**Product**
A viewport for ISO-K 80 vacuum ports: a flange with a window that the user can replace.

**Who needs it and why**
- Laboratories and equipment builders who watch work inside chambers, load locks and pump lines.
- Windows get scratched or coated. Users want to change the window themselves and keep the rest.

**Must fit**
- ISO-K 80 rim: 110 mm across, 12 mm thick, with a flat sealing face from 83 mm outward.
- The port's centring ring enters an 83 mm recess. Its lip is 2 mm high.
- Claw clamps, at least four, hook into a groove in the back face, 95 to 105 mm across and 2 mm deep. They need free space behind it.
- Some ports are bolted. Their loose ring is carried by a 3 mm wire in the rim, centred 5 mm behind the sealing face.
- Clamps, centring ring and bolt ring belong to the port.

**Targets**
- Clear view: at least 60 mm across, in visible light.
- Depth: at most 30 mm from the sealing face to the outermost point.
- Mass: at most 1 kg, so one hand can hold it while the other sets the clamps.
- Window change with a common hand tool, off the chamber.

**Duty and environment**
- Continuous vacuum to 1e-7 mbar, with 1 bar outside; frequent venting. The chamber is never pressurised.
- Helium leak rate at most 1e-9 mbar l/s.
- Rooms from −5 °C; repeated bake-out at 150 °C.
- Air, nitrogen and argon. No fluorine plasma.

**Business**
- 600 a year, in small lots.
- Mid-priced: cost matters, but a leak costs the user more.

**Design reasoning**

**What the air does to the window**

The steady load is the atmosphere, pushing the window toward the chamber. If the seal bears on a circle about 74.5 mm across, the force is 0.1 MPa × π/4 × 74.5² = 436 N. Venting removes it, so something else must keep the window tight at zero pressure difference. Bake-out adds a second case: steel grows more than glass, so the window needs freedom to move.

The window goes in from the air side. The atmosphere then presses it onto its seal, and the part that holds it carries only the seal's preload.

**Holding glass that must come out again**

Glass fused or bonded into the flange would seal well, but the user could not change it. The window is therefore clamped by a removable retainer.

The simplest clamp has one O-ring under the glass and a steel lip on top. Float sheet of 8 mm varies by 0.3 mm either way, and that one ring would take all of it: its squeeze would run from about 17 to 32%. The lip would also press directly on the glass. I put a second, identical O-ring on the retainer side. Each ring takes half the error, the squeeze stays between about 21 and 28%, and both glass faces float 0.7 mm clear of steel.

The retainer lands metal on metal against the flange. Machined depths set the squeeze, and extra torque does not load the glass.

The glass could sit wholly in the retainer, behind a flat-backed flange. The retainer would grow by 3.8 mm and the viewport would reach 29.8 mm of the 30 allowed. Sinking a 3.8 mm seat into the flange brings the total to 26 mm and centres the glass during assembly.

**Working outward from the view**

The claws own everything outside 95 mm, so that is the retainer's diameter. A retainer as wide as the rim would block them, and its extra 34 cm³ of steel would add 0.27 kg and take the mass past 1 kg.

Inside 95 mm the radial stack is tight:

- The bore is 67 mm.
- A 1.5 mm land brings it to 70 mm, the inner wall of the O-ring groove.
- The groove runs out to 81 mm, which is also the wall of the window's seat.
- The window is 80 mm, with 0.5 mm of play a side.
- The screws share the last 7 mm, on a circle of 89 mm.

An M5 clearance hole of 5.3 mm would leave 1.7 mm for both its walls together. M4 with a 4.3 mm hole leaves 2.7 mm, split as 1.85 mm inside and 0.85 mm outside, before the lead-in and edge break at the stop face. Even low 7 mm heads find no closed pocket here, so each sits in an 8 mm notch that opens through the retainer's outer wall.

**Glass thickness**

Borosilicate 3.3 is clear in visible light, bears the bake and expands little. Fused silica would add ultraviolet, which nobody asks for.

A simply supported disc sees about 1.2 × p × (r/t)². At 8 mm that is 1.2 × 0.1 × (37.25/8)² = 2.6 MPa, against about 7 MPa allowed for annealed glass. A 5 mm disc would see 6.7 MPa and leave nothing for scratches. I take 8 mm.

**The two O-rings**

Both are 69 × 4 mm FKM. Nitrile hardens at 150 °C over repeated bakes. Each ring is stretched onto the 70 mm inner wall of its groove, the wall toward which outside air presses the seal. The stretch also keeps the upper ring in place when the retainer is turned over.

The grooves are 2.3 mm deep. With the 0.7 mm gap the cord is pressed to 3.0 mm, a squeeze of about 24%. The stretched cord's 12.4 mm² fills 75% of the 5.5 × 3.0 mm space, which leaves room for the rubber to swell in the bake.

**Twelve millimetres of flange**

The standard rim must hold the centring recess, the seal groove and the seat, one behind the other. A recess of 4.5 mm, the common depth, would leave only 1.4 mm of steel over the groove, and no more between recess and screw holes. The ring's lip is 2 mm high, so I cut the recess 3.2 mm deep. That leaves 2.7 mm over the groove.

The screw holes are blind and lie on the air side of the seal, so no thread traps gas or leaks inward. They are drilled 8.2 mm deep, with at least 1.6 mm of steel between them and the recess.

**Screws and retainer height**

Four M4 × 14 screws pass 10 mm of retainer and enter the flange by 4 mm, one diameter. With 4 mm notches the retainer is 14 mm high, and the heads sit 1.2 mm below its outer face. At 1.5 N m each screw pulls roughly 1.5/(0.2 × 0.004) = 1,900 N. Four give 7,500 N, against an estimated 700 to 1,000 N to flatten the rings.

A 2.5 mm chamfer at the outer end of the bore opens the view for someone looking in at an angle.

**Making 600 a year**

Flange and retainer are stainless steel 304, turned from hollow bar. Dies and casting tools do not pay at this volume, and cast pores could leak.

- **Flange:** the air side comes first, with seat, seal groove and stop face in one clamping, because their depths set the squeeze. The sealing face is turned last, then the holes are drilled and tapped. Turning marks run round the sealing surfaces and not across them.
- **Retainer:** the outer side is turned, then notched and drilled. The pocket side comes last, so no drill burr is left on the stop face.
- **Window:** cut from polished float sheet, with edge and chamfers diamond ground. Its faces need no grinding.
- **Bought:** the O-rings and DIN 7984 low-head screws, in stainless steel.

**Putting it together**

The washed flange lies sealing face down. The first O-ring, the window, and the retainer with its own O-ring follow from above. The retainer then stands about 2 mm off the flange, and the screws reach 2 mm into their threads. They are tightened crosswise in small steps until the steel meets. Changing a window reverses this with one hexagon key, and both O-rings are renewed.

**Check against the brief**

- **ISO-K 80 fit, clamped or bolted:** met, if claws taller than 10 mm go between the screw heads. Rim, claw groove and wire groove have the given sizes, and the recess clears the 2 mm lip by 1.2 mm.
- **Clear view, 60 mm:** met, 67 mm.
- **Depth, 30 mm:** met, 26 mm.
- **Mass, 1 kg:** met, about 0.8 kg.
- **Window change by hand tool:** four screws and a 2.5 mm key, but not yet shown after bakes. Stainless screws can seize in stainless threads, so a plating or bakeable lubricant must be chosen and tried before release.
- **1 bar on the window:** met, 2.8 MPa in the thinnest sheet of 7.7 mm, against 7 MPa.
- **1e-7 mbar and the leak rate:** to be tested. Helium works through rubber with time, so the reading must be prompt.
- **Frequent venting:** both rings stay squeezed without the air's load. How much of that repeated bakes take away is to be tested.
- **Rooms from −5 °C, the named gases, bake at 150 °C:** the materials bear them; the rubber is the most limited, and common FKM serves from about −15 to 200 °C. A safe heating rate for the glass is to be tested; I start from 3 K a minute.
- **Price:** not costed. Machining, glass and bought parts must be priced for small lots before release.

The trade-offs I accept:

- With sheet, cords and depths all at their limits, the squeeze may run from 17 to 31%, before the air pushes the glass an estimated 0.15 mm toward the flange.
- The window can drift 0.5 mm and touch steel at its edge, so it must be laid in centrally.
- Only 1 mm of steel separates the threads from the claw groove, and 0.8 mm at the groove's chamfered lip.
- The shallow recess refuses centring rings with a lip over 3.2 mm.
- The screw heads stand 0.5 mm outside the retainer, 10 mm behind the flange. Claws taller than that go between them.

design.py (build123d, millimetres) builds the pieces and their assembly, and ends with product, the parts list, where each made piece names the folder of its shop programs. Its other words: bodies: what moves as one, the first standing still; order: each copy with the way it comes from, and how far; stands: false if it is held, hung or bolted down; mounted: what a wall, door or bench holds; part_of: the larger machine; yearly: how many are made in a year; spec: the ratings, loads, sizes and flows of such a product.

FILE: design.py
"""ISO-K 80 vacuum viewport with a replaceable window, lying vacuum face up."""
from build123d import *


# Flange: the port side is ISO 1609, ISO-K 80, but for the depth of the recess
FLANGE_D = 110
FLANGE_T = 12
RECESS_D = 83
RECESS_DEPTH = 3.2
WIRE_D = 3  # rim groove for the wire ring of a loose bolt ring
WIRE_FROM_FACE = 5
CLAW_ID, CLAW_OD, CLAW_DEPTH = 95, 105, 2  # ISO 1609 claw groove
APERTURE = 67
RIM_CHAMFER = 0.5
EDGE = 0.3  # break on the other turned edges
GROOVE_EDGE = 0.2  # break on the lips of the face grooves
GROOVE_R = 0.2  # corners of the face grooves
CORNER_R = 0.4  # inside corner of the recess

# Window, between two like O-rings: one seals, one cushions, and each takes half of any error in the stack
WINDOW_D, WINDOW_T, WINDOW_CHAMFER = 80, 8, 0.3  # float sheet, 7.7 to 8.3 thick
WINDOW_GAP = 0.7  # each face of the glass to the steel with the retainer seated
WINDOW_PLAY = 0.5  # a side
SEAT_D, SEAT_DEPTH = WINDOW_D + 2 * WINDOW_PLAY, 3.8
LEAD_W, LEAD_DEPTH = 0.5, 1.5  # leads the glass into flange and retainer
ORING_ID, CORD = 69, 4  # stretched onto the inner wall of its groove
GLAND_ID, GLAND_DEPTH = 70, 2.3  # 24 % squeeze (21 to 28 over the sheet's range), 75 % fill

# Retainer
RETAINER_D = 95
RETAINER_H = 14
RETAINER_CHAMFER = 1
VIEW_CHAMFER = 2.5  # at the outer end of the aperture
POCKET_DEPTH = WINDOW_T + 2 * WINDOW_GAP - SEAT_DEPTH  # sets the squeeze at the metal stop
NOTCH_W, NOTCH_DEPTH = 8, 4

# Screws: DIN 7984 M4 with low heads, in blind holes on the air side of the seal
SCREWS = 4
SCREW_CIRCLE = 89
SCREW_D, SCREW_L, PITCH = 4, 14, 0.7  # enters the flange by one diameter
HEAD_D, HEAD_H, HEAD_R = 7, 2.8, 0.4
NECK_R = 0.2  # under the head
KEY, KEY_DEPTH = 2.5, 2.3
KNURLS, KNURL_R, KNURL_DEPTH = 32, 0.8, 0.06
CLEAR_D = 4.3  # ISO 273 fine
CLEAR_SINK_D = 4.8  # clears the fillet under the head, 4.7 across at most
TAP_DEPTH = 7.1  # to the tap's tip; behind its lead the thread is full for 5 or more
CORE_D, CORE_DEPTH, DRILL_POINT = 3.3, 8.2, 140

# Places in the assembly
TURN = 244.5  # where the first screw stands
LIP_Z = RETAINER_H - POCKET_DEPTH
WINDOW_Z = LIP_Z + WINDOW_GAP
ORING_H = WINDOW_GAP + GLAND_DEPTH
HEIGHT = RETAINER_H + FLANGE_T

ON_BASE = (Align.CENTER, Align.CENTER, Align.MIN)


def band(inner_d, outer_d, z, height, mode=Mode.ADD):
    """Sketches the section of a plain ring that stands at z."""
    with Locations((inner_d / 2, z)):
        Rectangle((outer_d - inner_d) / 2, height, align=Align.MIN, mode=mode)


def corners(section, *places):
    """The corners of a section at the given (diameter, z)."""
    return [section.vertices().sort_by_distance((d / 2, z, 0))[0] for d, z in places]


def window_seat(section, face, way, depth):
    """Cuts the counterbore for the glass into a section, with its lead-in and O-ring groove, from z = face up (1) or down (-1)."""
    land, floor = face + way * depth, face + way * (depth + GLAND_DEPTH)
    outline = [(APERTURE, face), (SEAT_D + 2 * LEAD_W, face), (SEAT_D, face + way * LEAD_DEPTH), (SEAT_D, floor),
               (GLAND_ID, floor), (GLAND_ID, land), (APERTURE, land)]
    Polygon(*[(d / 2, z) for d, z in outline[::way]], align=None, mode=Mode.SUBTRACT)
    fillet(corners(section, (GLAND_ID, floor), (SEAT_D, floor)), GROOVE_R)
    chamfer(corners(section, (GLAND_ID, land)), GROOVE_EDGE)
    chamfer(corners(section, (APERTURE, land)), EDGE)


def make_flange():
    """Air side at z = 0, sealing face on top."""
    floor = FLANGE_T - RECESS_DEPTH
    wire_z = FLANGE_T - WIRE_FROM_FACE
    with BuildPart() as flange:
        with BuildSketch(Plane.XZ) as section:
            band(APERTURE, FLANGE_D, 0, FLANGE_T)
            band(APERTURE, RECESS_D, floor, RECESS_DEPTH, Mode.SUBTRACT)
            window_seat(section, 0, 1, SEAT_DEPTH)
            band(CLAW_ID, CLAW_OD, 0, CLAW_DEPTH, Mode.SUBTRACT)
            with Locations((FLANGE_D / 2, wire_z)):
                Circle(WIRE_D / 2, mode=Mode.SUBTRACT)
            fillet(corners(section, (FLANGE_D, wire_z - WIRE_D / 2), (FLANGE_D, wire_z + WIRE_D / 2)), EDGE)
            fillet(corners(section, (RECESS_D, floor)), CORNER_R)
            fillet(corners(section, (CLAW_ID, CLAW_DEPTH), (CLAW_OD, CLAW_DEPTH)), GROOVE_R)
            chamfer(corners(section, (FLANGE_D, 0), (FLANGE_D, FLANGE_T)), RIM_CHAMFER)
            chamfer(corners(section, (RECESS_D, FLANGE_T), (APERTURE, floor)), EDGE)
            chamfer(corners(section, (CLAW_ID, 0), (CLAW_OD, 0)), GROOVE_EDGE)
        revolve(axis=Axis.Z)
        with PolarLocations(SCREW_CIRCLE / 2, SCREWS):
            Cylinder(CORE_D / 2, CORE_DEPTH, align=ON_BASE, mode=Mode.SUBTRACT)  # ends flat, without the drill's point
            Cylinder(SCREW_D / 2, TAP_DEPTH, align=ON_BASE, mode=Mode.SUBTRACT)
    return flange.part


def make_retainer():
    """Outer face at z = 0; the top face is the stop against the flange."""
    with BuildPart() as retainer:
        with BuildSketch(Plane.XZ) as section:
            band(APERTURE, RETAINER_D, 0, RETAINER_H)
            window_seat(section, RETAINER_H, -1, POCKET_DEPTH)
            chamfer(corners(section, (RETAINER_D, 0)), RETAINER_CHAMFER)
            chamfer(corners(section, (APERTURE, 0)), VIEW_CHAMFER)
            chamfer(corners(section, (RETAINER_D, RETAINER_H)), EDGE)
        revolve(axis=Axis.Z)
        with BuildSketch():  # head pockets, open through the wall
            with PolarLocations((SCREW_CIRCLE + NOTCH_W) / 2, SCREWS):
                SlotCenterToCenter(NOTCH_W, NOTCH_W)
        extrude(amount=NOTCH_DEPTH, mode=Mode.SUBTRACT)
        with Locations(-Plane.XY.offset(NOTCH_DEPTH)), PolarLocations(SCREW_CIRCLE / 2, SCREWS):
            CounterSinkHole(CLEAR_D / 2, CLEAR_SINK_D / 2, counter_sink_angle=90)
    return retainer.part


def make_window():
    with BuildPart() as window:
        Cylinder(WINDOW_D / 2, WINDOW_T, align=ON_BASE)
        chamfer(window.edges().filter_by(GeomType.CIRCLE), WINDOW_CHAMFER)
    return window.part


def make_o_ring():
    with BuildPart() as o_ring:
        Torus((GLAND_ID + CORD) / 2, CORD / 2)  # drawn round, into the glass and steel that flatten it
    return o_ring.part


def make_screw():
    with BuildPart() as screw:
        with BuildSketch(Plane.XZ) as section:
            band(0, HEAD_D, 0, HEAD_H)
            band(0, SCREW_D, -SCREW_L, SCREW_L)
            fillet(corners(section, (HEAD_D, HEAD_H)), HEAD_R)
            fillet(corners(section, (SCREW_D, 0)), NECK_R)
            chamfer(corners(section, (SCREW_D, -SCREW_L)), (SCREW_D - CORE_D) / 2)
        revolve(axis=Axis.Z)
        with BuildSketch():  # straight knurl
            with PolarLocations(HEAD_D / 2 - KNURL_DEPTH + KNURL_R, KNURLS):
                Circle(KNURL_R)
        extrude(amount=HEAD_H, mode=Mode.SUBTRACT)
        with BuildSketch(Plane.XY.offset(HEAD_H)):
            RegularPolygon(KEY / 2, 6, major_radius=False)
        extrude(amount=-KEY_DEPTH, mode=Mode.SUBTRACT)
    return screw.part


if __name__ == "__main__":
    o_ring, screw = make_o_ring(), make_screw()
    screw_places = PolarLocations(SCREW_CIRCLE / 2, SCREWS, TURN)
    assembly = Compound(children=[
        Location((0, 0, RETAINER_H), (0, 0, TURN)) * make_flange(),  # Flange-1
        Location((0, 0, WINDOW_Z + WINDOW_T + ORING_H / 2)) * o_ring,  # O-ring-1
        Location((0, 0, WINDOW_Z)) * make_window(),  # Window-1
        Location((0, 0, WINDOW_Z - ORING_H / 2)) * o_ring,  # O-ring-2
        Location((0, 0, 0), (0, 0, TURN)) * make_retainer(),  # Retainer-1
        *[place * Location((0, 0, NOTCH_DEPTH), (180, 0, 0)) * screw for place in screw_places],  # Screw
    ])

product = {
    "name": "ISO-K 80 vacuum viewport",
    "yearly": 600,
    "part_of": "vacuum chamber",
    "pieces": {
        "Flange": {"folder": "flange", "material": "stainless steel 304", "finish": "stainless steel"},
        "Retainer": {"folder": "retainer", "material": "stainless steel 304", "finish": "stainless steel"},
        "Window": {"folder": "window", "material": "borosilicate glass 3.3", "finish": "clear"},
        "O-ring": {"bought": f"ORING {ORING_ID}x{CORD}", "material": "rubber FKM", "finish": "#14684e rubber"},
        "Screw": {"bought": f"DIN7984 M{SCREW_D}x{SCREW_L} low head socket cap screw",
                  "material": "stainless steel 304", "finish": "stainless steel",  # grade A2
                  "threads": [{"male": True, "d": SCREW_D, "pitch": PITCH, "from": [0, 0, 0], "to": [0, 0, -SCREW_L]}]},
    },
    "bodies": {"viewport": ["Flange-1"]},
    "stands": False,
    "mounted": ["Flange-1"],  # in use, by the port's own claws and centring ring
    "order": [  # on the bench the flange lies sealing face down, and all else comes from above
        {"put": ["Flange-1"]},
        {"put": ["O-ring-1"], "from": [0, 0, -1], "travel": 15},
        {"put": ["Window-1"], "from": [0, 0, -1], "travel": 15},
        {"group": "cushioned retainer", "steps": [
            {"put": ["Retainer-1"]},
            {"put": ["O-ring-2"], "from": [0, 0, 1], "travel": 15},
        ]},
        {"put": ["@cushioned retainer"], "from": [0, 0, -1], "travel": 20},
        {"put": [f"Screw-{n + 1}" for n in range(SCREWS)], "from": [0, 0, -1], "travel": 25},
    ],
    "spec": {
        "size": [FLANGE_D, FLANGE_D, HEIGHT],
        "grams": 840,
        "mates": [["Flange-1", "ISO-K80 flange", [0, 0, HEIGHT], [0, 0, 1]]],
        "vacuum": ["Flange-1", "O-ring-1", "Window-1"],
        "mbar": 1e-7,
        "bar": 1,  # from outside only: not rated for overpressure in the chamber
        "flows": [],  # a window closes its port: nothing flows through it
        "bake_c": 150,
        "range_c": [-5, 150],
        "loads": [{"on": "Window-1", "newtons": 436, "way": [0, 0, 1]}],  # the atmosphere, inside the seal circle
    },
}
